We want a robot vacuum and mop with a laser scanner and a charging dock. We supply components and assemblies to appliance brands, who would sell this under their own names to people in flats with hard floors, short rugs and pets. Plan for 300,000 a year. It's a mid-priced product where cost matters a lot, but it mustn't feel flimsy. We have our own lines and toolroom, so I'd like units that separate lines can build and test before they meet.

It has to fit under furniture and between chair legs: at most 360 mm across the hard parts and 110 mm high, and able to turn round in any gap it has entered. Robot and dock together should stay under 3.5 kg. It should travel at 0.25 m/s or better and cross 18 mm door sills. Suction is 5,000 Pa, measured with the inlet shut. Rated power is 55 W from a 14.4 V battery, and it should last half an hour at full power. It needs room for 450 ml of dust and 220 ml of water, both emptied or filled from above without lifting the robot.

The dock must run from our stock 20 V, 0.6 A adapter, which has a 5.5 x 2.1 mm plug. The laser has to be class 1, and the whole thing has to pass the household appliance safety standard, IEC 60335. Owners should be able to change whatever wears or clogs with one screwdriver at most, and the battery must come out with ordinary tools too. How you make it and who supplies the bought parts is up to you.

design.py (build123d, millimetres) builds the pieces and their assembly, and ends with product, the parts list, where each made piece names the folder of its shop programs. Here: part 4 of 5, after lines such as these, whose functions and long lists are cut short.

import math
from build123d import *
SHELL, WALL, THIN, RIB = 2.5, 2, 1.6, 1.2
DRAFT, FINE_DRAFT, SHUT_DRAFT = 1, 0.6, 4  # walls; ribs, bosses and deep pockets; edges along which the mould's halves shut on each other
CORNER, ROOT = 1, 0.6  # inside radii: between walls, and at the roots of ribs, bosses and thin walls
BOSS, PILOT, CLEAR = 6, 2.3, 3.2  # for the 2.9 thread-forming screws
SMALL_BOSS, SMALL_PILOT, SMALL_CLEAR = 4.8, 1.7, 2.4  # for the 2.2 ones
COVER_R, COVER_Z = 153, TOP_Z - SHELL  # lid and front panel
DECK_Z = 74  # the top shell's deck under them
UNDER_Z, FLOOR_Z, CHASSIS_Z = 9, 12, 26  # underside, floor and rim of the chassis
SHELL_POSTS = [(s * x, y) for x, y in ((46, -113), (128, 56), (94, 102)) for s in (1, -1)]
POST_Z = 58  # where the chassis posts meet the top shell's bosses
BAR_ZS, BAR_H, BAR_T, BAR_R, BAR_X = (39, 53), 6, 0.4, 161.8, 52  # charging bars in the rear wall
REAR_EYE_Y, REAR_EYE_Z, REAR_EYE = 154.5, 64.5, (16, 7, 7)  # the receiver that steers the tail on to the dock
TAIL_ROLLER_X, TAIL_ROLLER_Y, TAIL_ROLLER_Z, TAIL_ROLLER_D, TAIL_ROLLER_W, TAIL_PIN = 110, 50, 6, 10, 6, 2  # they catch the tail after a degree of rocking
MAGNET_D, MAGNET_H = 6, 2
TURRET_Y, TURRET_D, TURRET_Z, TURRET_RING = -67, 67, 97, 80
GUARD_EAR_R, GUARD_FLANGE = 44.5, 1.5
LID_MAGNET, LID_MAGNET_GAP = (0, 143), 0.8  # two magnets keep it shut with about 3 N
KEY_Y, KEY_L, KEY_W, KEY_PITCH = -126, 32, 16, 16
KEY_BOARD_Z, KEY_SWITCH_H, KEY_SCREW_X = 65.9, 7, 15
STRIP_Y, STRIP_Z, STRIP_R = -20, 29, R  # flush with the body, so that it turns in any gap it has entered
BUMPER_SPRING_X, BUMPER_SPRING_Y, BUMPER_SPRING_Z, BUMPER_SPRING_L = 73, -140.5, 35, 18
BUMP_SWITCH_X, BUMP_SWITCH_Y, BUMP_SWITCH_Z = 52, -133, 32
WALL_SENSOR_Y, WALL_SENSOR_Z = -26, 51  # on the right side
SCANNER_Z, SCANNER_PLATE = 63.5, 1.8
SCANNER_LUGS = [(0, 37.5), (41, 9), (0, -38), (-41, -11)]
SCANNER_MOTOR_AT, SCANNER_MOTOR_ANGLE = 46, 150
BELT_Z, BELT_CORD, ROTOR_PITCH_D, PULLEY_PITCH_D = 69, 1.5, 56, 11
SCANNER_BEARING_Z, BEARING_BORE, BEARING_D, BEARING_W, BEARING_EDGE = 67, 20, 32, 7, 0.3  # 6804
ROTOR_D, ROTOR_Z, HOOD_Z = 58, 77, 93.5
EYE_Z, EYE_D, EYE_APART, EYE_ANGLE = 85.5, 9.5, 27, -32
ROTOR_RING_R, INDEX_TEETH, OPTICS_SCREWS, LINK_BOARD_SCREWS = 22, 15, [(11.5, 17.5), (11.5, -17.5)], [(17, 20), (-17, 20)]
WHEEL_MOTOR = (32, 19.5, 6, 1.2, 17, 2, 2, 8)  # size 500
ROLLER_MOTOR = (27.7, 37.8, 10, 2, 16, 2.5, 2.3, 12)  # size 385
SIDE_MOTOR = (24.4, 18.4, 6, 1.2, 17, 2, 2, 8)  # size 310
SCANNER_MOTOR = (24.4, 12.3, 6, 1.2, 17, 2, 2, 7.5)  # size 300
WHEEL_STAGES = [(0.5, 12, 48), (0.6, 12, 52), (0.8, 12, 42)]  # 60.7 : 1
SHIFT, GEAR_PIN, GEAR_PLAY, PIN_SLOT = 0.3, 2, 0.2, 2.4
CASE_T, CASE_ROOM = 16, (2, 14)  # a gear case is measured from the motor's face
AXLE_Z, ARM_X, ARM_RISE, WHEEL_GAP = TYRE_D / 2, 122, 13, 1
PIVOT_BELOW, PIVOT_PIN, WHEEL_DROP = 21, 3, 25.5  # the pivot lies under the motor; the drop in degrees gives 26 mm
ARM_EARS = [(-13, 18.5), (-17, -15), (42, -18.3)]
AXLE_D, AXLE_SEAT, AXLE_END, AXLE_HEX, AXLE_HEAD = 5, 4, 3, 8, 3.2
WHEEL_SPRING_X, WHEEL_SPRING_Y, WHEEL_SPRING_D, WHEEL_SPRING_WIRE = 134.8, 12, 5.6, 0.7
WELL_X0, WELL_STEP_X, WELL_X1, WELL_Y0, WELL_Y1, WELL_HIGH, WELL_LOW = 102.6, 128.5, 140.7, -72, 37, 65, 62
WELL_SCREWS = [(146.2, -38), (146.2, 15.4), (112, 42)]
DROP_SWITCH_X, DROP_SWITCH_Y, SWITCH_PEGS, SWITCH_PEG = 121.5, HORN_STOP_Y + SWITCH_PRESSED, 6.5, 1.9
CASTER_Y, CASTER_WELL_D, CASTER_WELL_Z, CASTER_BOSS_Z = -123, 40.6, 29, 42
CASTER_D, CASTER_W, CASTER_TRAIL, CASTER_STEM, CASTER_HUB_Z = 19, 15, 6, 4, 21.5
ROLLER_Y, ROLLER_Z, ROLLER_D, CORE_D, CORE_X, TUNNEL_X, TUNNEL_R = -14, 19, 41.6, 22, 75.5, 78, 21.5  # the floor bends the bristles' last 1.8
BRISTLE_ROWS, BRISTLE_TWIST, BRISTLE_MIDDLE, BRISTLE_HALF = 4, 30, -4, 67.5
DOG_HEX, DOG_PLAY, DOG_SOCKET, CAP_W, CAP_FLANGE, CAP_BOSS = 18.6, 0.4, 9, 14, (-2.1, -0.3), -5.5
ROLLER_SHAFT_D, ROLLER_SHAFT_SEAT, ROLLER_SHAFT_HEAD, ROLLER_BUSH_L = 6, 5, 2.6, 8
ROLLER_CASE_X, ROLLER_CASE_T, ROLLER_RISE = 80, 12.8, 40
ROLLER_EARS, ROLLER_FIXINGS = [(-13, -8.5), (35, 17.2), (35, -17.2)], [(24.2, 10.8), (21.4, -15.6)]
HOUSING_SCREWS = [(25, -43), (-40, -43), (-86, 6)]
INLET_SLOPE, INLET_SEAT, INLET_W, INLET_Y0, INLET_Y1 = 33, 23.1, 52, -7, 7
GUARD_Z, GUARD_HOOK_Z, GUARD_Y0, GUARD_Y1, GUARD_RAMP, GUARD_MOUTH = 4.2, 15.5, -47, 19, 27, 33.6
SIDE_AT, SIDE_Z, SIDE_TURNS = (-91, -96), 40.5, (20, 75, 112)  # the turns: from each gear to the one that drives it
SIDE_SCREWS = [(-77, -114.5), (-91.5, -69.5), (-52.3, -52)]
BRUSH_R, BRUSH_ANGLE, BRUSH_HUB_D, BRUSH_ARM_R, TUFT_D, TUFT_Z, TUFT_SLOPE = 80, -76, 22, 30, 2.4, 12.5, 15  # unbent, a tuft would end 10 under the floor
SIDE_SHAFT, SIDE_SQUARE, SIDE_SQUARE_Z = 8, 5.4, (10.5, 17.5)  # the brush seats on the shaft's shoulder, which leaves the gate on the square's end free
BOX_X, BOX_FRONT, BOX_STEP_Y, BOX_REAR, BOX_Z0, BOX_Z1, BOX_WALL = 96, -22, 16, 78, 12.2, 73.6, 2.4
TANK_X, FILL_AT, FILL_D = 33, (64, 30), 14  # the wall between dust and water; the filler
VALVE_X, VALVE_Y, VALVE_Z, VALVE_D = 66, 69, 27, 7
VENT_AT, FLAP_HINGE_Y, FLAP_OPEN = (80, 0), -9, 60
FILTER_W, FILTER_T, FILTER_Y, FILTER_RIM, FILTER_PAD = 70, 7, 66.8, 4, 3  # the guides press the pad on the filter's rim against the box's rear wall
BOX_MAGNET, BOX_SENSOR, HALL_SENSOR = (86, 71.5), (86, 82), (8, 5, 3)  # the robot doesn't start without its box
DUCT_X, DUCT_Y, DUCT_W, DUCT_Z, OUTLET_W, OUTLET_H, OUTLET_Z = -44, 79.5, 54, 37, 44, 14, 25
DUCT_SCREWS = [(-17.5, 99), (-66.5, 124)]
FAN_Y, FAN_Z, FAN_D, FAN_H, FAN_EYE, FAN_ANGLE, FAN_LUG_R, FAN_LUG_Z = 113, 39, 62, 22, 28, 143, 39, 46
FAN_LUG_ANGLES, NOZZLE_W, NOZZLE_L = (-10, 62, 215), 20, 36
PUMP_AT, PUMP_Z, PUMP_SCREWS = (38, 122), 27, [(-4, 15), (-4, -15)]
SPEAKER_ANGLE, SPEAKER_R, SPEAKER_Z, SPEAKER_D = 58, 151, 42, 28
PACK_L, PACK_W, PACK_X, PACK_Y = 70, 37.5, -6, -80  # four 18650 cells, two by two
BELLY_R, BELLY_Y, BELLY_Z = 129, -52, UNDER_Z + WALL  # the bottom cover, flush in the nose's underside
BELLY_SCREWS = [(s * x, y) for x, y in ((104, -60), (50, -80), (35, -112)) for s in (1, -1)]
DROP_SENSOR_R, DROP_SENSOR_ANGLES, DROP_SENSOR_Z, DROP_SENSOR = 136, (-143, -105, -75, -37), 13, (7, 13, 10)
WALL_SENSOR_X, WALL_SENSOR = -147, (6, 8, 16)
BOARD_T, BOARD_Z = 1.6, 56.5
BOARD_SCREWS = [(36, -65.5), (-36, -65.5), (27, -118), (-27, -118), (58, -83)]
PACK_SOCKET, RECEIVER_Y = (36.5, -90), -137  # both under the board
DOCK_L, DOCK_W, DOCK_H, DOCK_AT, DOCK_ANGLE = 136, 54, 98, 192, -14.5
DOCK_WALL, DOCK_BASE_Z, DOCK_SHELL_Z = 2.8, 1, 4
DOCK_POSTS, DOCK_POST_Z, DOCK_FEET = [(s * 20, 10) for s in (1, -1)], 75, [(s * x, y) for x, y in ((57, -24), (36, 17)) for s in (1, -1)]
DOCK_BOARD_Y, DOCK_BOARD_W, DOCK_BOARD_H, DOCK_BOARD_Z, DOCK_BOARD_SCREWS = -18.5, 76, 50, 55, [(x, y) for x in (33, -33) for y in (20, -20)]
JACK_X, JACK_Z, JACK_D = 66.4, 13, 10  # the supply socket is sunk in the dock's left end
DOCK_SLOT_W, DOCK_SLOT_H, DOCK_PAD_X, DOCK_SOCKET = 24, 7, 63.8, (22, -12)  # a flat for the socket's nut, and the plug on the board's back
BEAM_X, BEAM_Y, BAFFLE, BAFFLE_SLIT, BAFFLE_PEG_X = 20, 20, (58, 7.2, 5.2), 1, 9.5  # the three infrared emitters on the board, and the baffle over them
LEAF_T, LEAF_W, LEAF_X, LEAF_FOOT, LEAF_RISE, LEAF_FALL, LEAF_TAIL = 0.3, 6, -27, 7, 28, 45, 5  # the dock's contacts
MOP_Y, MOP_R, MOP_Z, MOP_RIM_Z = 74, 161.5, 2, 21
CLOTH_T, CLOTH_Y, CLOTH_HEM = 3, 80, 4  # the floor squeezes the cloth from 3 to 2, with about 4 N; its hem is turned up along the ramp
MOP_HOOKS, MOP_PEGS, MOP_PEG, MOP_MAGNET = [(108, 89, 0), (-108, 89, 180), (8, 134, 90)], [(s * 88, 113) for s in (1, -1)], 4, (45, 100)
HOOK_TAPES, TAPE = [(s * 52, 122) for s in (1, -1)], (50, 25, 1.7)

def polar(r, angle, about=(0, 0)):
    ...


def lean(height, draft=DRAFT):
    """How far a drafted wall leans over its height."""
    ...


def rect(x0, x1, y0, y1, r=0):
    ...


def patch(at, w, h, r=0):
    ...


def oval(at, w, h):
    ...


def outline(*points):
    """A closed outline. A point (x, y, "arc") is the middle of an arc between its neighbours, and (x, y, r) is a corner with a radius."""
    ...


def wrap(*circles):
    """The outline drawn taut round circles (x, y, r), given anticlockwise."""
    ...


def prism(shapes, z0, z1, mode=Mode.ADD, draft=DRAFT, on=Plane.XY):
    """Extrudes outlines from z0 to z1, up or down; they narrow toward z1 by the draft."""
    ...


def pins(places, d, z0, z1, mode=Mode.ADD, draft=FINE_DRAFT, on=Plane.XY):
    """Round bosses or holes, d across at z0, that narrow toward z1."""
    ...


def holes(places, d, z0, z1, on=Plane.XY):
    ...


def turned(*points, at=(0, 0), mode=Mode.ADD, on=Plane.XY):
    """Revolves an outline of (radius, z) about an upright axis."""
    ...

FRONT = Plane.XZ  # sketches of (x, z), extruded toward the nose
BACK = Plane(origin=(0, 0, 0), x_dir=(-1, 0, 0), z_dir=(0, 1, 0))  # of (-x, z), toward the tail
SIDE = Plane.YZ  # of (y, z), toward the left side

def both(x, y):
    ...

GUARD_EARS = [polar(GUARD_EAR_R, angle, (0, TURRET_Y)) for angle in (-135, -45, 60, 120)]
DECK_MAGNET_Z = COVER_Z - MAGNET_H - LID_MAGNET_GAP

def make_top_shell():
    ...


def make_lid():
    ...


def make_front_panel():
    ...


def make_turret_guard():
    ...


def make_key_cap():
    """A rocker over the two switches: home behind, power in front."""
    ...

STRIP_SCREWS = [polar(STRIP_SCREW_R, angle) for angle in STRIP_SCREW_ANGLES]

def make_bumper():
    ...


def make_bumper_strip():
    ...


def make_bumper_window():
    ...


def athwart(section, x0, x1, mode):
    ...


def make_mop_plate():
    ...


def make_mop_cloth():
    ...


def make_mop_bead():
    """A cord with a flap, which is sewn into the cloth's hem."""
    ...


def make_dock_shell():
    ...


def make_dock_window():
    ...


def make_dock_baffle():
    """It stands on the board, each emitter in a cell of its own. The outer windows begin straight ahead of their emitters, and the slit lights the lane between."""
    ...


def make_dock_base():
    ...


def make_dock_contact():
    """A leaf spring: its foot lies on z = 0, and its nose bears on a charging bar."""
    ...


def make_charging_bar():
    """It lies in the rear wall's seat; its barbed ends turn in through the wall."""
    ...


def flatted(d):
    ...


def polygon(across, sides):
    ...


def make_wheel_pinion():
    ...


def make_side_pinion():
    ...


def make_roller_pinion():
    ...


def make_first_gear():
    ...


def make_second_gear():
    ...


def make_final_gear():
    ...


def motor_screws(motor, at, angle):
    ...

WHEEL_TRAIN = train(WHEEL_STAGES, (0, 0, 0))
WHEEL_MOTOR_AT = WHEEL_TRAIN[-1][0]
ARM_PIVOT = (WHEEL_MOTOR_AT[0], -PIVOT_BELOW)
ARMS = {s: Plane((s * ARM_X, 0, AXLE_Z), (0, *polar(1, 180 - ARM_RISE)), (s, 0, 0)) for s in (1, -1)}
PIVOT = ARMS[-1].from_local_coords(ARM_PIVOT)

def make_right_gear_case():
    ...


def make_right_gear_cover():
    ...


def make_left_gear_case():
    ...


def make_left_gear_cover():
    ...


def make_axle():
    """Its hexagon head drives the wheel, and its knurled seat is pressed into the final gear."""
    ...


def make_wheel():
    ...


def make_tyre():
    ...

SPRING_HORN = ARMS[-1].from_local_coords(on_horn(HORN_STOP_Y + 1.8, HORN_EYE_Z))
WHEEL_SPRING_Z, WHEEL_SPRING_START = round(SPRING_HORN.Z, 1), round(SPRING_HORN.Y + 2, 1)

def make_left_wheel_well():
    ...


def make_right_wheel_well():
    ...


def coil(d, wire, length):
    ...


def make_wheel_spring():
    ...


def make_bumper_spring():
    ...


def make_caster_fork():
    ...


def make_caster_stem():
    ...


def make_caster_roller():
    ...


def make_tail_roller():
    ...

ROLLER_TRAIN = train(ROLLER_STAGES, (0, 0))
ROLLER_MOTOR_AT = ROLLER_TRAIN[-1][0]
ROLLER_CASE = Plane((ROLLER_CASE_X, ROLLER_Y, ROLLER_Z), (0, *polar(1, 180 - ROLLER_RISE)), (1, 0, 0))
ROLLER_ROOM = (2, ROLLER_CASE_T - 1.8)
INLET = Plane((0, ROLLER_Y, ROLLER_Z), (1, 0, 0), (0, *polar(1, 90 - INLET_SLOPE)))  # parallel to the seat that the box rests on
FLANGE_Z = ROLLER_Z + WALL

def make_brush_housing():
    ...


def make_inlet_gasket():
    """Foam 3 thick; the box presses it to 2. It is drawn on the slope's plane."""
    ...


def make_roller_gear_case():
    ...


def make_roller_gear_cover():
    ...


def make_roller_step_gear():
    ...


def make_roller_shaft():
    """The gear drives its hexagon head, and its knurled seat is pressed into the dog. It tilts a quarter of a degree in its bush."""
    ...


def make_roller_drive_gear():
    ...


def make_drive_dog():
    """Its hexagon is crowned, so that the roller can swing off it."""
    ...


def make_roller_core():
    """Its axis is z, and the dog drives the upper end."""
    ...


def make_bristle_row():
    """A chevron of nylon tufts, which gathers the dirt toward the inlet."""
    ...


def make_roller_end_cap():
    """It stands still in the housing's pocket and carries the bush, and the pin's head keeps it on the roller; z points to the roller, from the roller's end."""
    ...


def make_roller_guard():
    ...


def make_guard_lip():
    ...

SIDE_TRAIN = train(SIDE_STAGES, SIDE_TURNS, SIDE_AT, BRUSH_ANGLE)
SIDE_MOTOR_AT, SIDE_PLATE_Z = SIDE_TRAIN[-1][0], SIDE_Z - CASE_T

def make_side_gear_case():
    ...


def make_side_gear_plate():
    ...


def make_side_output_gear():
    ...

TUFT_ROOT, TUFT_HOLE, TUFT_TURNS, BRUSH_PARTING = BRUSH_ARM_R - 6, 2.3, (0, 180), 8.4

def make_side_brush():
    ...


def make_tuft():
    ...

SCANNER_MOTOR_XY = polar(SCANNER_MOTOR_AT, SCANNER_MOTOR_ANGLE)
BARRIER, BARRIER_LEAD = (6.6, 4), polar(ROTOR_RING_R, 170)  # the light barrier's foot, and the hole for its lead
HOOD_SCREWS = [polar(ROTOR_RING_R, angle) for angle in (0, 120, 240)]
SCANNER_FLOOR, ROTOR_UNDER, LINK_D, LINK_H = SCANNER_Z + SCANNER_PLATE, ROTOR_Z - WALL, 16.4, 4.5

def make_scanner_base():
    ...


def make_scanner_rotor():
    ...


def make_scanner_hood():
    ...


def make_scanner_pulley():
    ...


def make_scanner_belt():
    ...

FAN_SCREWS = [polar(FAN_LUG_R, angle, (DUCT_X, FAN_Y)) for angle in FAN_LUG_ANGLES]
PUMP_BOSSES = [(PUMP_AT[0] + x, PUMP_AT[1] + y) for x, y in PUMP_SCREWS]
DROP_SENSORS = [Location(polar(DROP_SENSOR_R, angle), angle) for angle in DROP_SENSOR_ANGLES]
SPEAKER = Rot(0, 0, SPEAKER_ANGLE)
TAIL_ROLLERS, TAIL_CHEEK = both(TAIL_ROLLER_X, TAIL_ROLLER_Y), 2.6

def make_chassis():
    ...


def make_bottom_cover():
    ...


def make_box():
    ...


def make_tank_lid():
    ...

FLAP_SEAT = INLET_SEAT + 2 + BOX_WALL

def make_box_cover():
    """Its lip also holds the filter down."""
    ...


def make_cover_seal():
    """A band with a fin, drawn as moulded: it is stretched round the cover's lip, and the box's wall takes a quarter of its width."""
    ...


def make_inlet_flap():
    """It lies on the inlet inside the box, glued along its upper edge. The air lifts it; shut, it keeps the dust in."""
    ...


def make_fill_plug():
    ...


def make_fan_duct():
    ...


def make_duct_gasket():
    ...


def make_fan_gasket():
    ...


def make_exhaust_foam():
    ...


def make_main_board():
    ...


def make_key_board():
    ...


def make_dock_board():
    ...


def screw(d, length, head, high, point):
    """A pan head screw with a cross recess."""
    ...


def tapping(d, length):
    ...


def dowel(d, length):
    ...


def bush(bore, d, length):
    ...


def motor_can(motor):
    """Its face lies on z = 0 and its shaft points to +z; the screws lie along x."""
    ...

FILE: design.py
def motor_shaft(motor, encoder=False):
    _, length, _, high, _, _, d, long = motor
    with BuildPart() as shaft:
        pins([(0, 0)], d, -length - 5.5 * encoder, high + 0.8, draft=0)
        prism(flatted(d), high + 0.8, long, draft=0)
        if encoder:
            pins([(0, 0)], 12, -length - 5.5, -length - 3.3, draft=0)  # magnet disc of eight poles
    return shaft.part


def make_wheel_encoder():
    back = -WHEEL_MOTOR[1] - 2
    with BuildPart() as board:
        pins([(0, 0)], 30, back, back - 1, draft=0)
        holes([(0, 0)], 4, back, back - 1)
        prism([patch((0, -9.5), 14, 4.5), patch((0, 8), 4, 3)], back - 1, back - 4.5, draft=0)  # socket and Hall sensor
        prism(patch((0, -10.5), 12.6, 2.5), back - 1.4, back - 4.1, Mode.SUBTRACT, 0)
    return board.part


SWITCH_HINGE, SWITCH_LEVER, SWITCH_T, SWITCH_TAGS = (-5.4, 5.15), 19, 5.8, 5.08

def make_switch():
    """A 13 x 6 microswitch on its broad side, with the lever toward +y."""
    with BuildPart() as case:
        prism(rect(-6.4, 6.4, -1.5, 5, 0.4), 0, SWITCH_T, draft=0)
        holes(both(SWITCH_PEGS / 2, 0), 2, 0, SWITCH_T)
        holes([SWITCH_HINGE], 1.3, 1.2, 4.6)
        prism([patch((x, -3.25), 0.5, 3.5) for x in (-SWITCH_TAGS, 0, SWITCH_TAGS)], 2.3, 3.5, draft=0)
    return case.part


def make_switch_lever():
    with BuildPart() as lever:
        pins([SWITCH_HINGE], 1.2, 1.3, 4.5, draft=0)
        prism(Location(SWITCH_HINGE, SWITCH_LEVER) * rect(0, 10.8, -0.15, 0.15), 1.3, 4.5, draft=0)
    return lever.part


def make_key_switch():
    with BuildPart() as body:
        prism(patch((0, 0), 6, 6), 0, 3.5, draft=0)
        prism([patch((x, y), 1.6, 0.7) for x in (3.7, -3.7) for y in (2.25, -2.25)], 0, 0.3, draft=0)
        holes([(0, 0)], 3.7, 2.45, 3.5)
    return body.part


def make_key_button():
    with BuildPart() as button:
        pins([(0, 0)], 3.5, 2.7, KEY_SWITCH_H, draft=0)
    return button.part


def make_fan():
    """A brushless blower: the eye is below, and the nozzle points to +x."""
    r, lugs = FAN_D / 2, [polar(FAN_LUG_R, angle - FAN_ANGLE) for angle in FAN_LUG_ANGLES]
    with BuildPart() as fan:
        pins([(0, 0)], FAN_D, 0, FAN_H, draft=0)
        fillet(fan.edges().filter_by(GeomType.CIRCLE), 4)
        prism(rect(0, NOZZLE_L, r - NOZZLE_W - 0.2, r - 0.2), 0, FAN_H, draft=0)
        prism([wrap((x, y, 4), (x * 0.72, y * 0.72, 5)) for x, y in lugs], FAN_LUG_Z - FAN_Z, FAN_LUG_Z - FAN_Z + WALL, draft=0)
        pins([(0, 0)], FAN_D - 4, 2, FAN_H - 2, Mode.SUBTRACT, 0)
        prism(rect(5, NOZZLE_L, r - NOZZLE_W + 1.3, r - 2.2), 2, FAN_H - 2, Mode.SUBTRACT, 0)
        pins([(0, 0)], 9, FAN_H - 8, FAN_H + 3, draft=0)  # bearing tube
        holes([(0, 0)], FAN_EYE, 0, 2)
        holes([(0, 0)], 3.04, 0, FAN_H + 3)
        holes(lugs, CLEAR, 0, FAN_H)
    return fan.part


def make_impeller():
    with BuildPart() as impeller:
        turned((0, 9), (4, 9), (10, 12), (25, 12), (25, 13.2), (0, 13.2))
        prism([Rot(0, 0, k * 40) * outline((11, 0), (18, 3, "arc"), (21.5, 12), (20.7, 12.4), (17.3, 3.7, "arc"), (11, 1)) for k in range(9)], 3, 12.2, draft=0)
        pins([(0, 0)], 3, 10, FAN_H + 3, draft=0)
    return impeller.part


def make_fan_board():
    with BuildPart() as board:
        prism(patch((0, 0), 34, 34, 4), FAN_H, FAN_H + 1.2, draft=0)
        holes([(0, 0)], 9.2, FAN_H, FAN_H + 2)
        prism([patch((0, 14), 10, 5), patch((-11, -5), 5, 5)], FAN_H + 1.2, FAN_H + 5.4, draft=0)  # socket and driver
        prism(patch((0, 15), 8.6, 3), FAN_H + 1.8, FAN_H + 4.8, Mode.SUBTRACT, 0)
    return board.part


PUMP_PORTS = [(-25, 16), (-25, 10), (-25, 4)]  # inlet and two outlets, as (x, z) on its front
PUMP_TAGS = (3.5, -3.5)


def make_pump():
    with BuildPart() as pump:
        prism(oval((PUMP_SCREWS[0][0], 0), 9, 38), 0, 1.5, draft=0)
        prism(rect(-30, -8, -10, 10, 3), 0, 21, draft=0)
        pins([(0, 11)], 20, -8, 22, draft=0, on=SIDE)
        prism([patch((y, 11), 0.4, 2.4) for y in PUMP_TAGS], 22, 24, draft=0, on=SIDE)  # terminals
        pins(PUMP_PORTS, 3, 10, 16, draft=0, on=FRONT)
        holes(PUMP_PORTS, 1.4, 6, 16, FRONT)
        holes(PUMP_SCREWS, SMALL_CLEAR, 0, 1.5)
    return pump.part


def make_water_connector():
    """An elbow in the bay's floor, whose nipple opens the tank's valve."""
    with BuildPart() as elbow:
        turned((0, FLOOR_Z), (4, FLOOR_Z), (4, VALVE_Z - 3), (2, VALVE_Z - 3), (2, VALVE_Z + 2), (1.5, VALVE_Z + 3), (0, VALVE_Z + 3))
        pins([(0, FLOOR_Z + 7.5)], 3, 0, 10, draft=0, on=BACK)
        holes([(0, 0)], 1.6, FLOOR_Z + 6.5, VALVE_Z + 3)
        holes([(0, FLOOR_Z + 7.5)], 1.4, 0, 10, BACK)
    return elbow.part


def make_tank_valve():
    """A grommet with a barb behind the wall, a bore that grips the nipple, and a tail for the dip tube."""
    r, inside = VALVE_D / 2, VALVE_Z + BOX_WALL
    with BuildPart() as valve:
        turned((1.8, VALVE_Z - 1.5), (r + 1.5, VALVE_Z - 1.5), (r + 1.5, VALVE_Z), (r, VALVE_Z), (r, inside), (r + 0.4, inside), (r - 0.4, VALVE_Z + 5), (r - 0.4, VALVE_Z + 8),
               (1.5, VALVE_Z + 8), (1.5, VALVE_Z + 11), (0.8, VALVE_Z + 11), (0.8, VALVE_Z + 4), (1.8, VALVE_Z + 4))
    return valve.part


def make_tank_vent():
    with BuildPart() as vent:
        pins([(0, 0)], 7, 0, 0.3, draft=0)
    return vent.part


FILTER_Z = (BOX_Z0 + BOX_WALL, BOX_Z1 - 3)
PAPER_W, PAPER_H = FILTER_W - 2 * FILTER_RIM, FILTER_Z[1] - FILTER_Z[0] - 2 * FILTER_RIM


def make_filter():
    """Its frame is a wedge, like its guides, and has a tab to pull it out by."""
    (z0, z1), pleats = FILTER_Z, 14
    pitch, spread = PAPER_W / pleats, lambda z: lean(z - BOX_Z0, FINE_DRAFT)
    zigzag = lambda y: [(-PAPER_W / 2 + k * pitch / 2, y + (0.8, FILTER_T - 2)[k % 2]) for k in range(2 * pleats + 1)]
    frame = outline((-FILTER_W / 2 + 0.5, z0), (FILTER_W / 2 - 0.5, z0), (FILTER_W / 2, z1), (-FILTER_W / 2, z1))
    with BuildPart() as part:
        prism(frame, 1, -FILTER_T, draft=0, on=FRONT)
        athwart([(0.5 - spread(z0), z0), (FILTER_T - 1 + spread(z0), z0), (FILTER_T - 1 + spread(z1), z1), (0.5 - spread(z1), z1)], -FILTER_W, FILTER_W, Mode.INTERSECT)
        fillet(part.edges().group_by(Axis.Z)[1], ROOT)
        prism(patch((0, (z0 + z1) / 2), PAPER_W, PAPER_H), 1, -FILTER_T, Mode.SUBTRACT, 0, FRONT)
        prism(outline(*zigzag(0), *zigzag(0.8)[::-1]), z0 + FILTER_RIM, z1 - FILTER_RIM, draft=0)
        prism(rect(-10, 10, -9, 2, 2), z1 - 2, z1 - 0.5, draft=0)
    return part.part


def make_filter_pad():
    """A closed foam frame round the paper and the outlet, so that no air gets past the filter. The suction pulls it tighter."""
    with BuildPart() as pad:
        prism(patch((0, 0), PAPER_W + 2 * FILTER_PAD, PAPER_H + 2 * FILTER_PAD, 3), 0, FILTER_PAD, draft=0)
        prism(patch((0, 0), PAPER_W, PAPER_H, 1), 0, FILTER_PAD, Mode.SUBTRACT, 0)
    return pad.part


def make_battery_pad():
    with BuildPart() as pad:
        prism(patch((0, 0), 50, 16, 1), 0, 3, draft=0)
    return pad.part


def make_battery():
    with BuildPart() as pack:
        prism(patch((0, PACK_W / 2), PACK_W, PACK_W, 9), -PACK_L / 2, PACK_L / 2, draft=0, on=SIDE)
    return pack.part


def make_drop_sensor():
    w, long, high = DROP_SENSOR
    with BuildPart() as sensor:
        prism(patch((0, 0), w, long), 0, high, draft=0)
        holes([(0, 2.8), (0, -2.8)], 3.6, 0, 1)  # emitter and receiver
    return sensor.part


def make_wall_sensor():
    w, long, high = WALL_SENSOR
    with BuildPart() as sensor:
        prism(patch((0, 0), w, long), -high / 2, high / 2, draft=0)
        holes([(0, -1), (0, 4.5)], 4, -w / 2, 1 - w / 2, SIDE)
    return sensor.part


def make_dock_receiver():
    """Three infrared eyes in a hood that hangs under the main board's front edge."""
    with BuildPart() as receiver:
        prism(rect(-15, 15, -9, 4, 2), 0, -12, draft=0)
        holes([(x, -6.5) for x in (-9, 0, 9)], 5, 9, 6, FRONT)
    return receiver.part


def make_rear_receiver():
    """Two infrared eyes with a wall between them, so that each sees its own side of the dock's lane."""
    w, long, high = REAR_EYE
    with BuildPart() as receiver:
        prism(patch((0, 0), w, long, 0.5), -high / 2, high / 2, draft=0)
        holes(both(3.5, 0), 4.6, long / 2, long / 2 - 3, BACK)
    return receiver.part


def make_hall_sensor():
    with BuildPart() as sensor:
        prism(patch((0, 0), *HALL_SENSOR[:2]), 0, HALL_SENSOR[2], draft=0)
    return sensor.part


def make_magnet():
    with BuildPart() as magnet:
        pins([(0, 0)], MAGNET_D, 0, MAGNET_H, draft=0)
    return magnet.part


def make_roller_pin():
    """Its head lies under z = 0."""
    with BuildPart() as pin:
        turned((0, -1.2), (2.4, -1.2), (2.75, -0.8), (2.75, 0), (1.5, 0), (1.5, 13.7), (1.2, 14), (0, 14))
    return pin.part


def make_speaker():
    """Its rim lies on z = 0, and it sounds toward +z."""
    r = SPEAKER_D / 2
    with BuildPart() as speaker:
        turned((0, -5), (6.75, -5), (6.75, -3.1), (11.4, -3.1), (11.7, -1.1), (r, -1.1), (r, 0), (r - 2, 0), (r - 2, -0.5), (5, -1.9), (0, -1))
    return speaker.part


def make_optics():
    """The laser and the line sensor behind their lenses, on one block."""
    with BuildPart() as optics:
        prism(wrap((6, -17.5, 3.5), (14, -16.5, 3), (14, 16.5, 3), (6, 17.5, 3.5)), ROTOR_Z, EYE_Z + 5, draft=0)
        pins(both(EYE_APART / 2, EYE_Z), EYE_D - 0.7, 10, 20, draft=0, on=SIDE)
        holes(OPTICS_SCREWS, 2, ROTOR_Z, ROTOR_Z + 4)
    return optics.part


def make_light_barrier():
    with BuildPart() as fork:
        prism(patch((ROTOR_RING_R, 0), *BARRIER), ROTOR_UNDER, SCANNER_FLOOR + 2, draft=0)
        prism(patch((ROTOR_RING_R, 0), 3, 5), SCANNER_FLOOR + 5.4, SCANNER_FLOOR, Mode.SUBTRACT, 0)
    return fork.part


def make_link_board():
    """The scanner's lower board, which drives the coil and reads the light link; it hangs under the base."""
    top = SCANNER_Z - 4
    with BuildPart() as board:
        prism(rect(-21, 21, 12, 33, 2), top, top - 1.2, draft=0)
        prism([patch((18, 28), 5, 8), patch((0, 26), 7, 7)], top, top + 3.4, draft=0)  # socket and driver
        prism(patch((19, 28), 3, 6.6), top + 0.6, top + 2.8, Mode.SUBTRACT, 0)
        holes(LINK_BOARD_SCREWS, SMALL_CLEAR, top - 2, top)
    return board.part


def make_link_coil():
    """One half of the transformer that feeds the scanner's head; the light link looks through its middle."""
    return coil(15, 4.5, LINK_H)


def make_hook_tape():
    with BuildPart() as tape:
        prism(patch((0, 0), *TAPE[:2]), 0, -TAPE[2], draft=0)
    return tape.part


def make_foot():
    with BuildPart() as foot:
        pins([(0, 0)], 8, -DOCK_BASE_Z, 0, draft=0)
    return foot.part


def make_jack():
    """A 5.5 x 2.1 panel socket, M8; the panel's face is z = 0."""
    with BuildPart() as jack:
        turned((2.8, 2), (JACK_D / 2, 2), (JACK_D / 2, 0), (4, 0), (4, -8), (3.25, -8), (3.25, -13), (0, -13), (0, 0), (1, 0), (1, -7.5), (2.8, -7.5))
        prism([patch(at, 0.4, 2.4) for at in both(0.9, 0)], -13, -17, draft=0)
    return jack.part


def make_jack_nut():
    with BuildPart() as nut:
        prism(polygon(10, 6), 0, 2, draft=0)
        holes([(0, 0)], 8, 0, 2)
    return nut.part


# Where the pieces stand. Of a pair, the first is the left one.
SIDES, OVER = (1, -1), Rot(180, 0, 0)
TURRET = Pos(0, TURRET_Y)
HEAD = TURRET * Rot(0, 0, EYE_ANGLE)
ARM = [ARMS[s].location for s in SIDES]
ROLLER_DRIVE = ROLLER_CASE.location
DOG = ROLLER_DRIVE * Rot(0, 0, ROLLER_RISE - 180 / BRISTLE_ROWS)
ROLLER = DOG * Pos(0, 0, -ROLLER_CASE_X)
END_CAP = Pos(-CORE_X, ROLLER_Y, ROLLER_Z) * SIDE.location
BRUSH = Location(SIDE_AT, BRUSH_ANGLE)
CASTER = Pos(0, CASTER_Y)
CASTER_AXLE = CASTER * Pos(0, CASTER_TRAIL, CASTER_D / 2) * SIDE.location
FAN = Location((DUCT_X, FAN_Y, FAN_Z), FAN_ANGLE)
FLAP = INLET.offset(FLAP_SEAT).location
DOCK = Rot(0, 0, DOCK_ANGLE) * Pos(0, DOCK_AT)
DOCK_BOARD = DOCK * Pos(0, DOCK_BOARD_Y + BOARD_T, DOCK_BOARD_Z) * FRONT.location
JACK = DOCK * Pos(JACK_X, 0, JACK_Z) * SIDE.location

# Shafts from the output to the motor: left wheel, right wheel, side brush; then the roller
SHAFTS = [[arm * Location(*shaft) for shaft in WHEEL_TRAIN] for arm in ARM] + [[Location((*at, SIDE_Z), angle) * OVER for at, angle in SIDE_TRAIN]]
ROLLER_SHAFTS = [ROLLER_DRIVE * Location(*shaft) for shaft in ROLLER_TRAIN]
WHEEL_MOTORS = [arm * Location(WHEEL_MOTOR_AT, 90) for arm in ARM]
ROLLER_MOTOR_FACE = ROLLER_DRIVE * Location(ROLLER_MOTOR_AT, 90)
SIDE_MOTOR_FACE = Location((*SIDE_MOTOR_AT, SIDE_Z), SIDE_TURNS[-1] + 90) * OVER
SCANNER_MOTOR_FACE = TURRET * Location((*SCANNER_MOTOR_XY, SCANNER_Z), SCANNER_MOTOR_ANGLE + 90)
SWITCHES = [Pos(s * x, y, z) * (Pos(0, 0, SWITCH_T) * OVER if s > 0 else Rot(0, 0, 180))
            for x, y, z in ((BUMP_SWITCH_X, BUMP_SWITCH_Y, BUMP_SWITCH_Z), (DROP_SWITCH_X, DROP_SWITCH_Y, WELL_HIGH)) for s in SIDES]
TAIL_AXLES = [Pos(*at, TAIL_ROLLER_Z) * SIDE.location for at in TAIL_ROLLERS]
FILTER_BACK = Pos(DUCT_X, FILTER_Y + FILTER_T - 1, BOX_Z0) * Rot(-FINE_DRAFT, 0, 0)
MAGNETS = [Pos(*LID_MAGNET, DECK_MAGNET_Z - MAGNET_H), Pos(*LID_MAGNET, COVER_Z - MAGNET_H), Pos(*BOX_MAGNET, BOX_Z0), Pos(*MOP_MAGNET, MOP_Z + SHELL)]  # in deck, lid, box and mop
KEYS = [Pos(0, KEY_Y + s * KEY_PITCH / 2, KEY_BOARD_Z + BOARD_T) for s in SIDES]


def downward(places, z, frame=Location()):
    return [frame * Pos(*at, z) for at in places]


def upward(places, z, frame=Location()):
    return [at * OVER for at in downward(places, z, frame)]


SCREWS = {
    "Small screw": {
        "main board": downward(BOARD_SCREWS, BOARD_Z + BOARD_T),
        "key board": upward(both(KEY_SCREW_X, KEY_Y), KEY_BOARD_Z),
        "scanner": upward(SCANNER_LUGS, SCANNER_Z, TURRET),
        "link board": upward(LINK_BOARD_SCREWS, SCANNER_Z - 5.2, TURRET),
        "hood": upward(HOOD_SCREWS, ROTOR_UNDER, HEAD),
        "turret guard": downward(GUARD_EARS, DECK_Z + GUARD_FLANGE),
        "strip": upward(STRIP_SCREWS, STRIP_Z - 1.5),
        "bottom cover": upward(BELLY_SCREWS, BELLY_Z),
        "pump": downward(PUMP_BOSSES, PUMP_Z + 1.5),
        "side brush": upward([SIDE_AT], SIDE_SQUARE_Z[0] - THIN),
        "roller drive": upward(ROLLER_FIXINGS, TUNNEL_X - ROLLER_CASE_X, ROLLER_DRIVE),
        "dock board": upward(DOCK_BOARD_SCREWS, 0, DOCK_BOARD),
    },
    "Case screw": {
        "left case": downward([(x, -y) for x, y in ARM_EARS], CASE_T, ARM[0]),
        "right case": downward(ARM_EARS, CASE_T, ARM[1]),
        "roller case": downward(ROLLER_EARS, ROLLER_CASE_T, ROLLER_DRIVE),
        "duct": upward(DUCT_SCREWS, UNDER_Z),
    },
    "Body screw": {
        "shell": upward(SHELL_POSTS, POST_Z - WALL),
        "wells": downward([(s * x, y) for s in SIDES for x, y in WELL_SCREWS], CHASSIS_Z + WALL),
        "housing": downward(HOUSING_SCREWS, FLANGE_Z),
        "fan": downward(FAN_SCREWS, FAN_LUG_Z + WALL),
        "dock": upward(DOCK_POSTS, DOCK_POST_Z - WALL, DOCK),
    },
    "Long screw": {"side drive": downward(SIDE_SCREWS, SIDE_Z)},
    "Motor screw": {
        "left motor": downward(motor_screws(WHEEL_MOTOR, (0, 0), 0), CASE_ROOM[0], WHEEL_MOTORS[0]),
        "right motor": downward(motor_screws(WHEEL_MOTOR, (0, 0), 0), CASE_ROOM[0], WHEEL_MOTORS[1]),
        "side motor": downward(motor_screws(SIDE_MOTOR, (0, 0), 0), CASE_ROOM[0], SIDE_MOTOR_FACE),
        "scanner motor": downward(motor_screws(SCANNER_MOTOR, (0, 0), 0), SCANNER_PLATE, SCANNER_MOTOR_FACE),
    },
    "Optics screw": {"optics": upward(OPTICS_SCREWS, ROTOR_UNDER, HEAD)},
    "Roller motor screw": {"roller motor": downward(motor_screws(ROLLER_MOTOR, (0, 0), 0), ROLLER_ROOM[0], ROLLER_MOTOR_FACE)},
}


def all_of(kind):
    return [at for places in SCREWS[kind].values() for at in places]


if __name__ == "__main__":
    first_gear, second_gear, gear_pin, small_bush = make_first_gear(), make_second_gear(), dowel(GEAR_PIN, CASE_T), bush(AXLE_END, 6, 4)
    wheel, tyre, axle, final_gear, wheel_pinion = make_wheel(), make_tyre(), make_axle(), make_final_gear(), make_wheel_pinion()
    wheel_motor, wheel_shaft, encoder, wheel_spring = motor_can(WHEEL_MOTOR), motor_shaft(WHEEL_MOTOR, True), make_wheel_encoder(), make_wheel_spring()
    axle_bush, pivot_pin, bristles, tuft, link_coil = bush(AXLE_D, 9, 5), dowel(PIVOT_PIN, 22), make_bristle_row(), make_tuft(), make_link_coil()
    switch, lever, key_switch, key_button = make_switch(), make_switch_lever(), make_key_switch(), make_key_button()
    bumper_spring, drop_sensor, bar, contact, foot, tape = make_bumper_spring(), make_drop_sensor(), make_charging_bar(), make_dock_contact(), make_foot(), make_hook_tape()
    tail_roller, tail_axle, magnet, hall_sensor = make_tail_roller(), dowel(TAIL_PIN, 12), make_magnet(), make_hall_sensor()
    small_screw, case_screw, body_screw, long_screw = tapping(2.2, 6.5), tapping(2.2, 9.5), tapping(2.9, 9.5), tapping(2.9, 22)
    motor_screw, optics_screw, roller_motor_screw = screw(2, 4, 4, 1.6, (1.5, 0.24)), screw(2, 5, 4, 1.6, (1.5, 0.24)), screw(2.5, 5, 5, 2.1, (1.9, 0.3))
    assembly = Compound(children=[
        Location() * make_chassis(),  # Chassis-1
        Location() * make_top_shell(),  # Top shell-1
        Location() * make_lid(),  # Lid-1
        Location() * make_front_panel(),  # Front panel-1
        TURRET * make_turret_guard(),  # Turret guard-1
        Pos(0, KEY_Y) * make_key_cap(),  # Key cap-1
        Location() * make_bumper(),  # Bumper-1
        Location() * make_bumper_strip(),  # Bumper strip-1
        Location() * make_bumper_window(),  # Bumper window-1
        *[Pos(s * BUMPER_SPRING_X, BUMPER_SPRING_Y, BUMPER_SPRING_Z) * BACK.location * bumper_spring for s in SIDES],  # Bumper spring
        *[Pos(0, 0, z) * bar for z in BAR_ZS],  # Charging bar
        ARM[0] * make_left_gear_case(),  # Left gear case-1
        ARM[1] * make_right_gear_case(),  # Right gear case-1
        ARM[0] * make_left_gear_cover(),  # Left gear cover-1
        ARM[1] * make_right_gear_cover(),  # Right gear cover-1
        *[at * wheel_motor for at in WHEEL_MOTORS],  # Wheel motor
        *[at * encoder for at in WHEEL_MOTORS],  # Wheel encoder
        *[shafts[3] * wheel_shaft for shafts in SHAFTS[:2]],  # Wheel motor shaft
        *[shafts[3] * wheel_pinion for shafts in SHAFTS[:2]],  # Wheel pinion
        *[shafts[2] * first_gear for shafts in SHAFTS],  # First gear
        *[shafts[1] * second_gear for shafts in SHAFTS],  # Second gear
        *[at * gear_pin for shafts in SHAFTS for at in shafts[1:3]],  # Gear pin
        *[arm * final_gear for arm in ARM],  # Final gear
        *[arm * axle for arm in ARM],  # Axle
        *[arm * wheel for arm in ARM],  # Wheel
        *[arm * tyre for arm in ARM],  # Tyre
        *[arm * Pos(0, 0, -3) * axle_bush for arm in ARM],  # Axle bush
        *[at * small_bush for at in [arm * Pos(0, 0, CASE_ROOM[1] - 4) for arm in ARM] + [END_CAP * Pos(0, 0, -4.3)]],  # Small bush
        *[arm * Pos(ARM_PIVOT[0], s * PIVOT_BELOW, -4) * pivot_pin for s, arm in zip(SIDES, ARM)],  # Pivot pin
        Location() * make_left_wheel_well(),  # Left wheel well-1
        Location() * make_right_wheel_well(),  # Right wheel well-1
        *[Pos(s * WHEEL_SPRING_X, WHEEL_SPRING_START, WHEEL_SPRING_Z) * BACK.location * wheel_spring for s in SIDES],  # Wheel spring
        *[at * switch for at in SWITCHES],  # Switch
        *[at * lever for at in SWITCHES],  # Switch lever
        CASTER * make_caster_fork(),  # Caster fork-1
        CASTER * make_caster_stem(),  # Caster stem-1
        CASTER_AXLE * make_caster_roller(),  # Caster roller-1
        CASTER_AXLE * Pos(0, 0, -10) * dowel(3, 20),  # Caster axle-1
        *[at * tail_roller for at in TAIL_AXLES],  # Tail roller
        *[at * Pos(0, 0, -6) * tail_axle for at in TAIL_AXLES],  # Tail axle
        Location() * make_brush_housing(),  # Brush housing-1
        INLET.offset(INLET_SEAT).location * make_inlet_gasket(),  # Inlet gasket-1
        ROLLER_DRIVE * make_roller_gear_case(),  # Roller gear case-1
        ROLLER_DRIVE * make_roller_gear_cover(),  # Roller gear cover-1
        ROLLER_MOTOR_FACE * motor_can(ROLLER_MOTOR),  # Roller motor-1
        ROLLER_SHAFTS[2] * motor_shaft(ROLLER_MOTOR),  # Roller motor shaft-1
        ROLLER_SHAFTS[2] * make_roller_pinion(),  # Roller pinion-1
        ROLLER_SHAFTS[1] * make_roller_step_gear(),  # Roller step gear-1
        ROLLER_SHAFTS[1] * dowel(GEAR_PIN, 12),  # Roller gear pin-1
        ROLLER_DRIVE * make_roller_drive_gear(),  # Roller drive gear-1
        ROLLER_DRIVE * make_roller_shaft(),  # Roller shaft-1
        ROLLER_DRIVE * Pos(0, 0, ROLLER_ROOM[0] - ROLLER_BUSH_L) * bush(ROLLER_SHAFT_D, 10, ROLLER_BUSH_L),  # Roller bush-1
        DOG * make_drive_dog(),  # Drive dog-1
        ROLLER * make_roller_core(),  # Roller core-1
        *[ROLLER * Rot(0, 0, k * 360 / BRISTLE_ROWS) * bristles for k in range(BRISTLE_ROWS)],  # Bristle row
        END_CAP * Pos(0, 0, CAP_BOSS - 0.3) * make_roller_pin(),  # Roller pin-1
        END_CAP * make_roller_end_cap(),  # Roller end cap-1
        Location() * make_roller_guard(),  # Roller guard-1
        Pos(0, ROLLER_Y + GUARD_MOUTH / 2 + 0.5, GUARD_Z) * make_guard_lip(),  # Guard lip-1
        Location() * make_side_gear_case(),  # Side gear case-1
        Location() * make_side_gear_plate(),  # Side gear plate-1
        SIDE_MOTOR_FACE * motor_can(SIDE_MOTOR),  # Side motor-1
        SHAFTS[2][3] * motor_shaft(SIDE_MOTOR),  # Side motor shaft-1
        SHAFTS[2][3] * make_side_pinion(),  # Side pinion-1
        BRUSH * make_side_output_gear(),  # Side output gear-1
        BRUSH * Pos(0, 0, SIDE_Z - CASE_ROOM[1] - 8) * bush(SIDE_SHAFT, 12, 8),  # Side bush-1
        BRUSH * make_side_brush(),  # Side brush-1
        *[BRUSH * Rot(0, 0, turn) * tuft for turn in TUFT_TURNS],  # Tuft
        TURRET * make_scanner_base(),  # Scanner base-1
        SCANNER_MOTOR_FACE * motor_can(SCANNER_MOTOR),  # Scanner motor-1
        SCANNER_MOTOR_FACE * motor_shaft(SCANNER_MOTOR),  # Scanner motor shaft-1
        SCANNER_MOTOR_FACE * Pos(0, 0, -SCANNER_Z) * make_scanner_pulley(),  # Scanner pulley-1
        TURRET * Pos(0, 0, BELT_Z) * make_scanner_belt(),  # Scanner belt-1
        TURRET * Pos(0, 0, SCANNER_BEARING_Z) * bush(BEARING_BORE, 23.8, BEARING_W),  # Bearing inner ring-1
        TURRET * Pos(0, 0, SCANNER_BEARING_Z) * bush(23.9, BEARING_D, BEARING_W),  # Bearing outer ring-1
        *[at * link_coil for at in (TURRET * Pos(0, 0, SCANNER_FLOOR), HEAD * Pos(0, 0, ROTOR_UNDER - LINK_H))],  # Link coil
        TURRET * make_link_board(),  # Link board-1
        HEAD * make_scanner_rotor(),  # Scanner rotor-1
        HEAD * make_scanner_hood(),  # Scanner hood-1
        HEAD * make_optics(),  # Optics-1
        HEAD * Rot(0, 0, 180) * make_light_barrier(),  # Light barrier-1
        Location() * make_box(),  # Box-1
        Location() * make_tank_lid(),  # Tank lid-1
        Location() * make_box_cover(),  # Box cover-1
        Location() * make_cover_seal(),  # Cover seal-1
        FLAP * make_inlet_flap(),  # Inlet flap-1
        Pos(*FILL_AT) * make_fill_plug(),  # Fill plug-1
        Pos(*VENT_AT, BOX_Z1 + BOX_WALL) * make_tank_vent(),  # Tank vent-1
        Pos(DUCT_X, FILTER_Y) * make_filter(),  # Filter-1
        FILTER_BACK * Pos(0, 0, sum(FILTER_Z) / 2 - BOX_Z0) * BACK.location * make_filter_pad(),  # Filter pad-1
        Pos(VALVE_X, VALVE_Y) * make_tank_valve(),  # Tank valve-1
        Pos(VALVE_X, VALVE_Y) * make_water_connector(),  # Water connector-1
        Pos(*PUMP_AT, PUMP_Z) * make_pump(),  # Pump-1
        Location() * make_fan_duct(),  # Fan duct-1
        Pos(DUCT_X, DUCT_Y, OUTLET_Z) * Rot(90 - FINE_DRAFT, 0, 0) * make_duct_gasket(),  # Duct gasket-1
        Pos(DUCT_X, FAN_Y, DUCT_Z) * make_fan_gasket(),  # Fan gasket-1
        FAN * make_fan(),  # Fan-1
        FAN * make_impeller(),  # Impeller-1
        FAN * make_fan_board(),  # Fan board-1
        FAN * Pos(NOZZLE_L, (FAN_D - NOZZLE_W) / 2 - 0.2, FAN_H / 2) * SIDE.location * make_exhaust_foam(),  # Exhaust foam-1
        Location() * make_mop_plate(),  # Mop plate-1
        *[Pos(*at, MOP_Z + TAPE[2]) * tape for at in HOOK_TAPES],  # Hook tape
        Pos(0, 0, CLOTH_T - MOP_Z) * make_mop_cloth(),  # Mop cloth-1
        Location() * make_mop_bead(),  # Mop bead-1
        *[at * magnet for at in MAGNETS],  # Magnet

        *[Pos(*at, FLOOR_Z) * hall_sensor for at in (BOX_SENSOR, MOP_MAGNET)],  # Hall sensor
        Pos(PACK_X, PACK_Y, BELLY_Z) * make_battery(),  # Battery-1
        Pos(PACK_X, PACK_Y, BELLY_Z + PACK_W) * make_battery_pad(),  # Battery pad-1
        Location() * make_bottom_cover(),  # Bottom cover-1
        Pos(0, 0, BOARD_Z) * make_main_board(),  # Main board-1
        Pos(0, RECEIVER_Y, BOARD_Z) * make_dock_receiver(),  # Dock receiver-1
        Pos(0, REAR_EYE_Y, REAR_EYE_Z) * make_rear_receiver(),  # Rear receiver-1
        Pos(0, KEY_Y, KEY_BOARD_Z) * make_key_board(),  # Key board-1
        *[at * key_switch for at in KEYS],  # Key switch
        *[at * key_button for at in KEYS],  # Key button
        *[Pos(0, 0, DROP_SENSOR_Z) * at * drop_sensor for at in DROP_SENSORS],  # Drop sensor
        Pos(WALL_SENSOR_X, WALL_SENSOR_Y, WALL_SENSOR_Z) * make_wall_sensor(),  # Wall sensor-1
        SPEAKER * Pos(SPEAKER_R + lean(SPEAKER_Z - FLOOR_Z + 0.5, FINE_DRAFT), 0, SPEAKER_Z) * Rot(0, 90 + FINE_DRAFT, 0) * make_speaker(),  # Speaker-1
        DOCK * make_dock_shell(),  # Dock shell-1
        DOCK * make_dock_window(),  # Dock window-1
        DOCK * make_dock_base(),  # Dock base-1
        DOCK_BOARD * make_dock_board(),  # Dock board-1
        DOCK_BOARD * Pos(0, BEAM_Y, BOARD_T) * make_dock_baffle(),  # Dock baffle-1
        *[DOCK_BOARD * Pos(LEAF_X, z - DOCK_BOARD_Z, BOARD_T) * contact for z in BAR_ZS],  # Dock contact
        JACK * make_jack(),  # Supply socket-1
        JACK * Pos(0, 0, DOCK_PAD_X + lean(DOCK_H - JACK_Z - 5, FINE_DRAFT) - JACK_X - 2) * make_jack_nut(),  # Socket nut-1
        *[at * foot for at in downward(DOCK_FEET, DOCK_BASE_Z, DOCK)],  # Dock foot
        *[at * small_screw for at in all_of("Small screw")],  # Small screw
        *[at * case_screw for at in all_of("Case screw")],  # Case screw
        *[at * body_screw for at in all_of("Body screw")],  # Body screw
        *[at * long_screw for at in all_of("Long screw")],  # Long screw
        *[at * motor_screw for at in all_of("Motor screw")],  # Motor screw
        *[at * optics_screw for at in all_of("Optics screw")],  # Optics screw
        *[at * roller_motor_screw for at in all_of("Roller motor screw")],  # Roller motor screw
    ])

    def copies(name, *numbers):
        return [f"{name}-{n}" for n in numbers or [1]]

    def one(*names):
        return [f"{name}-1" for name in names]

    def screws(group):
        kind = next(kind for kind in SCREWS if group in SCREWS[kind])
        groups = [name for name, places in SCREWS[kind].items() for _ in places]
        return [f"{kind}-{n}" for n, name in enumerate(groups, 1) if name == group]

    def point(frame, *at):
        return [round(v, 2) for v in (frame * Pos(*at or (0, 0, 0))).position]

    def way(frame, *along):
        return [round(v, 5) for v in (frame * Pos(*along)).position - frame.position]

    def motor(name, size, grams):
        holes = [{"male": False, "d": size[5], "pitch": {2: 0.4, 2.5: 0.45}[size[5]], "from": [x, 0, 0], "to": [x, 0, -4]} for x in (size[4] / 2, -size[4] / 2)]
        return {"bought": name, "finish": "zinc steel", "grams": grams, "threads": holes}

    def unit(name, finish, grams, **more):
        return {"bought": name, "finish": finish, "grams": grams, **more}

    WHITE, BLACK, GREY, ORANGE, DARK, NATURAL = "white plastic", "#1e1e1e plastic", "#5a5a5a plastic", "#d8401e plastic", "#242424 plastic", "#ece8dc plastic"
    MADE = [
        ("PC-ABS", WHITE, "Top shell", "Lid", "Front panel", "Bumper", "Turret guard", "Dock shell", "Dock base"),
        ("PC-ABS", WHITE, "Chassis", "Bottom cover", "Left wheel well", "Right wheel well", "Brush housing", "Fan duct"),
        ("PC-ABS", "#c4c4c4 plastic", "Bumper strip"),
        ("PC", "#a8a8a8 plastic", "Key cap"),
        ("PC", DARK, "Bumper window", "Dock window"),
        ("ABS", GREY, "Wheel", "Roller guard"),
        ("PC-ABS", BLACK, "Mop plate", "Scanner base", "Scanner rotor", "Dock baffle"),
        ("PC-ABS", ORANGE, "Scanner hood"),
        ("ABS", ORANGE, "Roller core"),
        ("PC", "clear", "Box", "Tank lid", "Box cover"),
        ("PA6-GF30", BLACK, "Left gear case", "Right gear case", "Left gear cover", "Right gear cover", "Roller gear case", "Roller gear cover", "Side gear case", "Side gear plate"),
        ("acetal (POM)", NATURAL, "Wheel pinion", "Side pinion", "Roller pinion", "First gear", "Second gear", "Final gear", "Side output gear", "Roller step gear", "Roller drive gear",
         "Drive dog", "Scanner pulley", "Caster roller", "Tail roller"),
        ("acetal (POM)", BLACK, "Caster fork", "Roller end cap"),
        ("TPE", "black rubber", "Tyre"),
        ("rubber NBR", "black rubber", "Guard lip", "Inlet flap"),
        ("TPU", "#9a9a9a rubber", "Side brush"),
        ("silicone", "#9a9a9a rubber", "Cover seal", "Fill plug"),
        ("foam", "black foam", "Inlet gasket", "Duct gasket", "Fan gasket", "Exhaust foam", "Battery pad", "Filter pad"),
        ("fabric", "#8a8a8a fabric", "Mop cloth"),
        ("cold-heading steel C10C", "nickel", "Axle", "Caster stem", "Roller shaft"),
        ("stainless steel 304", "stainless steel", "Wheel spring", "Bumper spring"),
        ("phosphor bronze", "nickel", "Charging bar", "Dock contact"),
        ("FR4", "green plastic", "Main board", "Key board", "Dock board"),
    ]
    pieces = {name: {"folder": name.lower().replace(" ", "_"), "material": material, "finish": finish} for material, finish, *names in MADE for name in names}
    pieces["Dock contact"]["flexible"] = True
    WHEEL_UNIT = "brushed DC motor 500, 12 V, 5600 rpm, with magnetic encoder"
    ROLLER_UNIT, SIDE_UNIT, SCANNER_UNIT = "brushed DC motor 385, 12 V, 9500 rpm", "brushed DC motor 310, 12 V, 8000 rpm", "brushed DC motor 300, 5 V, 2400 rpm"
    FAN_UNIT = "brushless fan motor 14.4 V 30 W, with blower housing and driver, 5000 Pa at 31000 rpm"
    SWITCH_UNIT, KEY_UNIT = "lever microswitch 12.8 x 6.5 x 5.8, 30 V 0.1 A, solder tags", "tactile switch 6 x 6 x 7, surface mount, 1.6 N"
    pieces |= {
        "Wheel motor": motor(WHEEL_UNIT, WHEEL_MOTOR, 43), "Wheel motor shaft": unit(WHEEL_UNIT, "steel", 2), "Wheel encoder": unit(WHEEL_UNIT, "green plastic", 2),
        "Roller motor": motor(ROLLER_UNIT, ROLLER_MOTOR, 73), "Roller motor shaft": unit(ROLLER_UNIT, "steel", 2),
        "Side motor": motor(SIDE_UNIT, SIDE_MOTOR, 27), "Side motor shaft": unit(SIDE_UNIT, "steel", 0.6),
        "Scanner motor": motor(SCANNER_UNIT, SCANNER_MOTOR, 21), "Scanner motor shaft": unit(SCANNER_UNIT, "steel", 0.45),
        "Fan": unit(FAN_UNIT, BLACK, 95), "Impeller": unit(FAN_UNIT, NATURAL, 30), "Fan board": unit(FAN_UNIT, "green plastic", 6),
        "Switch": unit(SWITCH_UNIT, BLACK, 0.7), "Switch lever": unit(SWITCH_UNIT, "stainless steel", 0.1),
        "Key switch": unit(KEY_UNIT, BLACK, 0.25), "Key button": unit(KEY_UNIT, BLACK, 0.05),
        "Pump": unit("diaphragm water pump 5 V 1 W, with two outlets", NATURAL, 32),
        "Battery": unit("lithium-ion pack 14.4 V 2400 mAh, four 18650 cells with protection and thermistor", "#2f62b0 plastic", 195),
        "Optics": unit("laser triangulation module 5 V 0.5 W, 780 nm, class 1", BLACK, 14, threads=[{"male": False, "d": 2, "pitch": 0.4, "from": [*at, ROTOR_Z], "to": [*at, ROTOR_Z + 4]} for at in OPTICS_SCREWS]),
        "Link coil": unit("rotary transformer half 15 mm, 5 V 1 W, with infrared data link", "copper", 3),
        "Link board": unit("scanner link module 5 V 1.5 W, serial output", "green plastic", 4),
        "Light barrier": unit("slotted light barrier 5 V", BLACK, 0.4),
        "Drop sensor": unit("infrared reflex sensor module 3.3 V", BLACK, 1.5), "Wall sensor": unit("infrared distance sensor module 3.3 V", BLACK, 1.5),
        "Dock receiver": unit("infrared receiver module 3.3 V, 38 kHz, three eyes", BLACK, 4),
        "Rear receiver": unit("infrared receiver module 3.3 V, 38 kHz, two eyes", BLACK, 1.5),
        "Hall sensor": unit("Hall sensor module 3.3 V, digital output, 2 mT", BLACK, 0.3), "Magnet": unit("neodymium magnet 6 x 2, N35", "nickel", 0.42),
        "Speaker": unit("mylar loudspeaker 28 mm, 8 ohm, 0.5 W, with adhesive rim", "zinc steel", 6),
        "Supply socket": unit("DC socket 5.5 x 2.1, 24 V 1 A, M8 with solder tags", "#c4c4c4 plastic", 2.5, threads=[{"male": True, "d": 8, "pitch": 1, "from": [0, 0, 0], "to": [0, 0, -8]}]),
        "Socket nut": unit("panel nut M8 x 1, 10 across flats", "nickel", 0.6, threads=[{"male": False, "d": 8, "pitch": 1, "from": [0, 0, 0], "to": [0, 0, 2]}]),
        "Filter": unit("pleated paper filter E11 with nylon mesh, 70 x 57 x 6, in its frame", "white paper", 9),
        "Tank valve": unit("push-open grommet valve 7 mm, silicone", "#d8d8d8 rubber", 0.4, material="silicone"), "Water connector": unit("barbed elbow with valve nipple, ABS, for 2 x 4 tube", NATURAL, 0.8),
        "Tank vent": unit("self-adhesive PTFE vent membrane, 7 across", WHITE, 0.02),
        "Bristle row": unit("nylon bristle 0.2 mm, a row of 27 tufts on wire staples", "#303030 plastic", 3, material="nylon bristle", flexible=True),
        "Tuft": unit("nylon bristle tuft 2.4 x 60", "#b4b4b4 plastic", 0.2, material="nylon bristle", flexible=True),
        "Hook tape": unit("low-profile hook-and-loop tape 25 x 50, 1.7 thick when closed: the hooks self-adhesive, the loops to sew on", BLACK, 0.7, material="fabric"),
        "Mop bead": unit("keder cord 2.8 with a flap to sew on, PVC, 270 long", "#8a8a8a plastic", 2.5, material="PVC"),
        "Scanner belt": unit("round belt 1.5 x 190, NBR", "black rubber", 0.5, material="rubber NBR"),  # stretched by a tenth
        "Bearing inner ring": {"bought": "BEARING 6804"}, "Bearing outer ring": {"bought": "BEARING 6804"},
        "Axle bush": unit("sintered bronze bush 5 x 9 x 5", "bronze", 1.5), "Small bush": unit("sintered bronze bush 3 x 6 x 4", "bronze", 0.6),
        "Roller bush": unit("sintered bronze bush 6 x 10 x 8", "bronze", 2.7), "Side bush": unit("sintered bronze bush 8 x 12 x 8", "bronze", 3.4),
        "Gear pin": {"bought": "ISO2338 2x16"}, "Roller gear pin": {"bought": "ISO2338 2x12"}, "Pivot pin": {"bought": "ISO2338 3x22"},
        "Caster axle": unit("steel pin 3 x 20, knurled at one end", "steel", 1.1), "Roller pin": unit("steel pin 3 x 14 with a head of 5.5, knurled at its tip", "steel", 1),
        "Tail axle": unit("steel pin 2 x 12, knurled at one end", "steel", 0.3),
        "Dock foot": {"bought": "FOOT 8x1"},
        "Small screw": {"bought": "TAPPING 2.2x6.5"}, "Case screw": {"bought": "TAPPING 2.2x9.5"}, "Body screw": {"bought": "TAPPING 2.9x9.5"}, "Long screw": {"bought": "TAPPING 2.9x22"},
        "Motor screw": {"bought": "ISO7045 M2x4"}, "Optics screw": {"bought": "ISO7045 M2x5"}, "Roller motor screw": {"bought": "ISO7045 M2.5x5"},  # each with a locking patch
    }

    X, Y, Z, NX, NY, NZ = [1, 0, 0], [0, 1, 0], [0, 0, 1], [-1, 0, 0], [0, -1, 0], [0, 0, -1]
    bodies, joins, joints, stops, couples, followers, springs, drives = {"body": one("Chassis")}, [], [], [], [], [], [], []

    def hinge(name, on, moves, at, axis, **more):
        """A body of the copies that move, and the joint of the same name that carries it."""
        bodies[name] = moves
        joints.append({"name": name, "type": "hinge", "on": on, "moves": name, "at": at, "axis": axis, **more})

    def join(how, base, *others):
        joins.extend([other, base, how] for other in others)

    def gearing(name, on, shafts, stages, gears, axis):
        """The shafts that follow an output, from the slowest to the motor's."""
        names = [name] + [f"{name} {part}" for part in ("second gear", "first gear", "rotor")[-len(stages):]]
        for k, (_, pinion_teeth, wheel_teeth) in enumerate(stages[::-1], 1):
            hinge(names[k], on, gears[k], point(shafts[k], 0, 0, 6), axis)
            couples.append({"follows": names[k], "drive": names[k - 1], "ratio": -wheel_teeth / pinion_teeth, "between": [gears[k][0], gears[k - 1][0]]})

    def put(names, source=None, travel=0, **more):
        return {"put": [names] if isinstance(names, str) else names, **({"from": source, "travel": travel} if source else {}), **more}

    def group(name, *steps):
        return {"group": name, "steps": list(steps)}

    # Wheel modules
    wheel_steps = []
    for n, (side, s, arm) in enumerate(zip(("left", "right"), SIDES, ARM), 1):
        case, cover, well = one(*[f"{side.capitalize()} {part}" for part in ("gear case", "gear cover", "wheel well")])
        can, shaft, board, pinion_, first, second, final, axle_, wheel_, tyre_, inner, outer, pivot, spring = [f"{name}-{n}" for name in (
            "Wheel motor", "Wheel motor shaft", "Wheel encoder", "Wheel pinion", "First gear", "Second gear", "Final gear", "Axle", "Wheel", "Tyre", "Axle bush", "Small bush", "Pivot pin", "Wheel spring")]
        gear_pins, out, inward = copies("Gear pin", 2 * n - 1, 2 * n), [s, 0, 0], [-s, 0, 0]
        hinge(f"{side} arm", "body", [case, cover, can, board, inner, outer, *gear_pins, *screws(f"{side} case"), *screws(f"{side} motor")],
              [s * (ARM_X + CASE_ROOM[1] / 2), PIVOT.Y, PIVOT.Z], NX, range=[0, WHEEL_DROP], lifted=True)
        stops += [{"joint": f"{side} arm", "at": at, "between": [case, well]} for at in (0, WHEEL_DROP)]
        hinge(f"{side} wheel", f"{side} arm", [final, axle_, wheel_, tyre_], point(arm), X)
        gearing(f"{side} wheel", f"{side} arm", SHAFTS[n - 1], WHEEL_STAGES, [[final], [second], [first], [pinion_, shaft]], X)
        drives.append({"joint": f"{side} wheel", "by": [can, shaft], "rated": 0.14, "peak": 0.6, "speed": 540})
        springs.append({"copy": spring, "from": [f"{side} arm", [s * WHEEL_SPRING_X, SPRING_HORN.Y, SPRING_HORN.Z]], "to": ["body", [s * WHEEL_SPRING_X, WHEEL_SPRING_Y, WHEEL_SPRING_Z]]})
        join("press", case, inner, *gear_pins)
        join("press", cover, outer)
        join("press", shaft, pinion_)
        join("press", axle_, final, wheel_)
        join("overmould", wheel_, tyre_)
        join("glue", well, f"Switch-{n + 2}")  # on two pegs, which take the load
        wheel_steps += [
            group(f"{side} wheel", put([wheel_]), put(tyre_, in_place="poured"), put(axle_, inward, 35)),  # the tyre is injected round the wheel
            group(f"{side} cover", put(cover), put(outer, inward, 8)),
            group(f"{side} module", put(case), put(inner, out, 20), put([can, shaft, board], inward, 12), put(screws(f"{side} motor"), out, 18), put(pinion_, out, 15), put(gear_pins, out, 18),
                  put(final, out, 15), put(f"@{side} wheel", inward, 20), put(first, out, 16), put(second, out, 16), put(f"@{side} cover", out, 8), put(screws(f"{side} case"), out, 12)),
            put(f"@{side} module", Z, 70), put(pivot, out, 45),
            group(f"{side} well", put(well), put([f"Switch-{n + 2}", f"Switch lever-{n + 2}"], Z, 8)), put(f"@{side} well", Z, 50), put(spring, Z, 15)]

    # Roller, side brush, scanner, fan and caster
    BRISTLES, TUFTS = copies("Bristle row", *range(1, BRISTLE_ROWS + 1)), copies("Tuft", 1, 2)
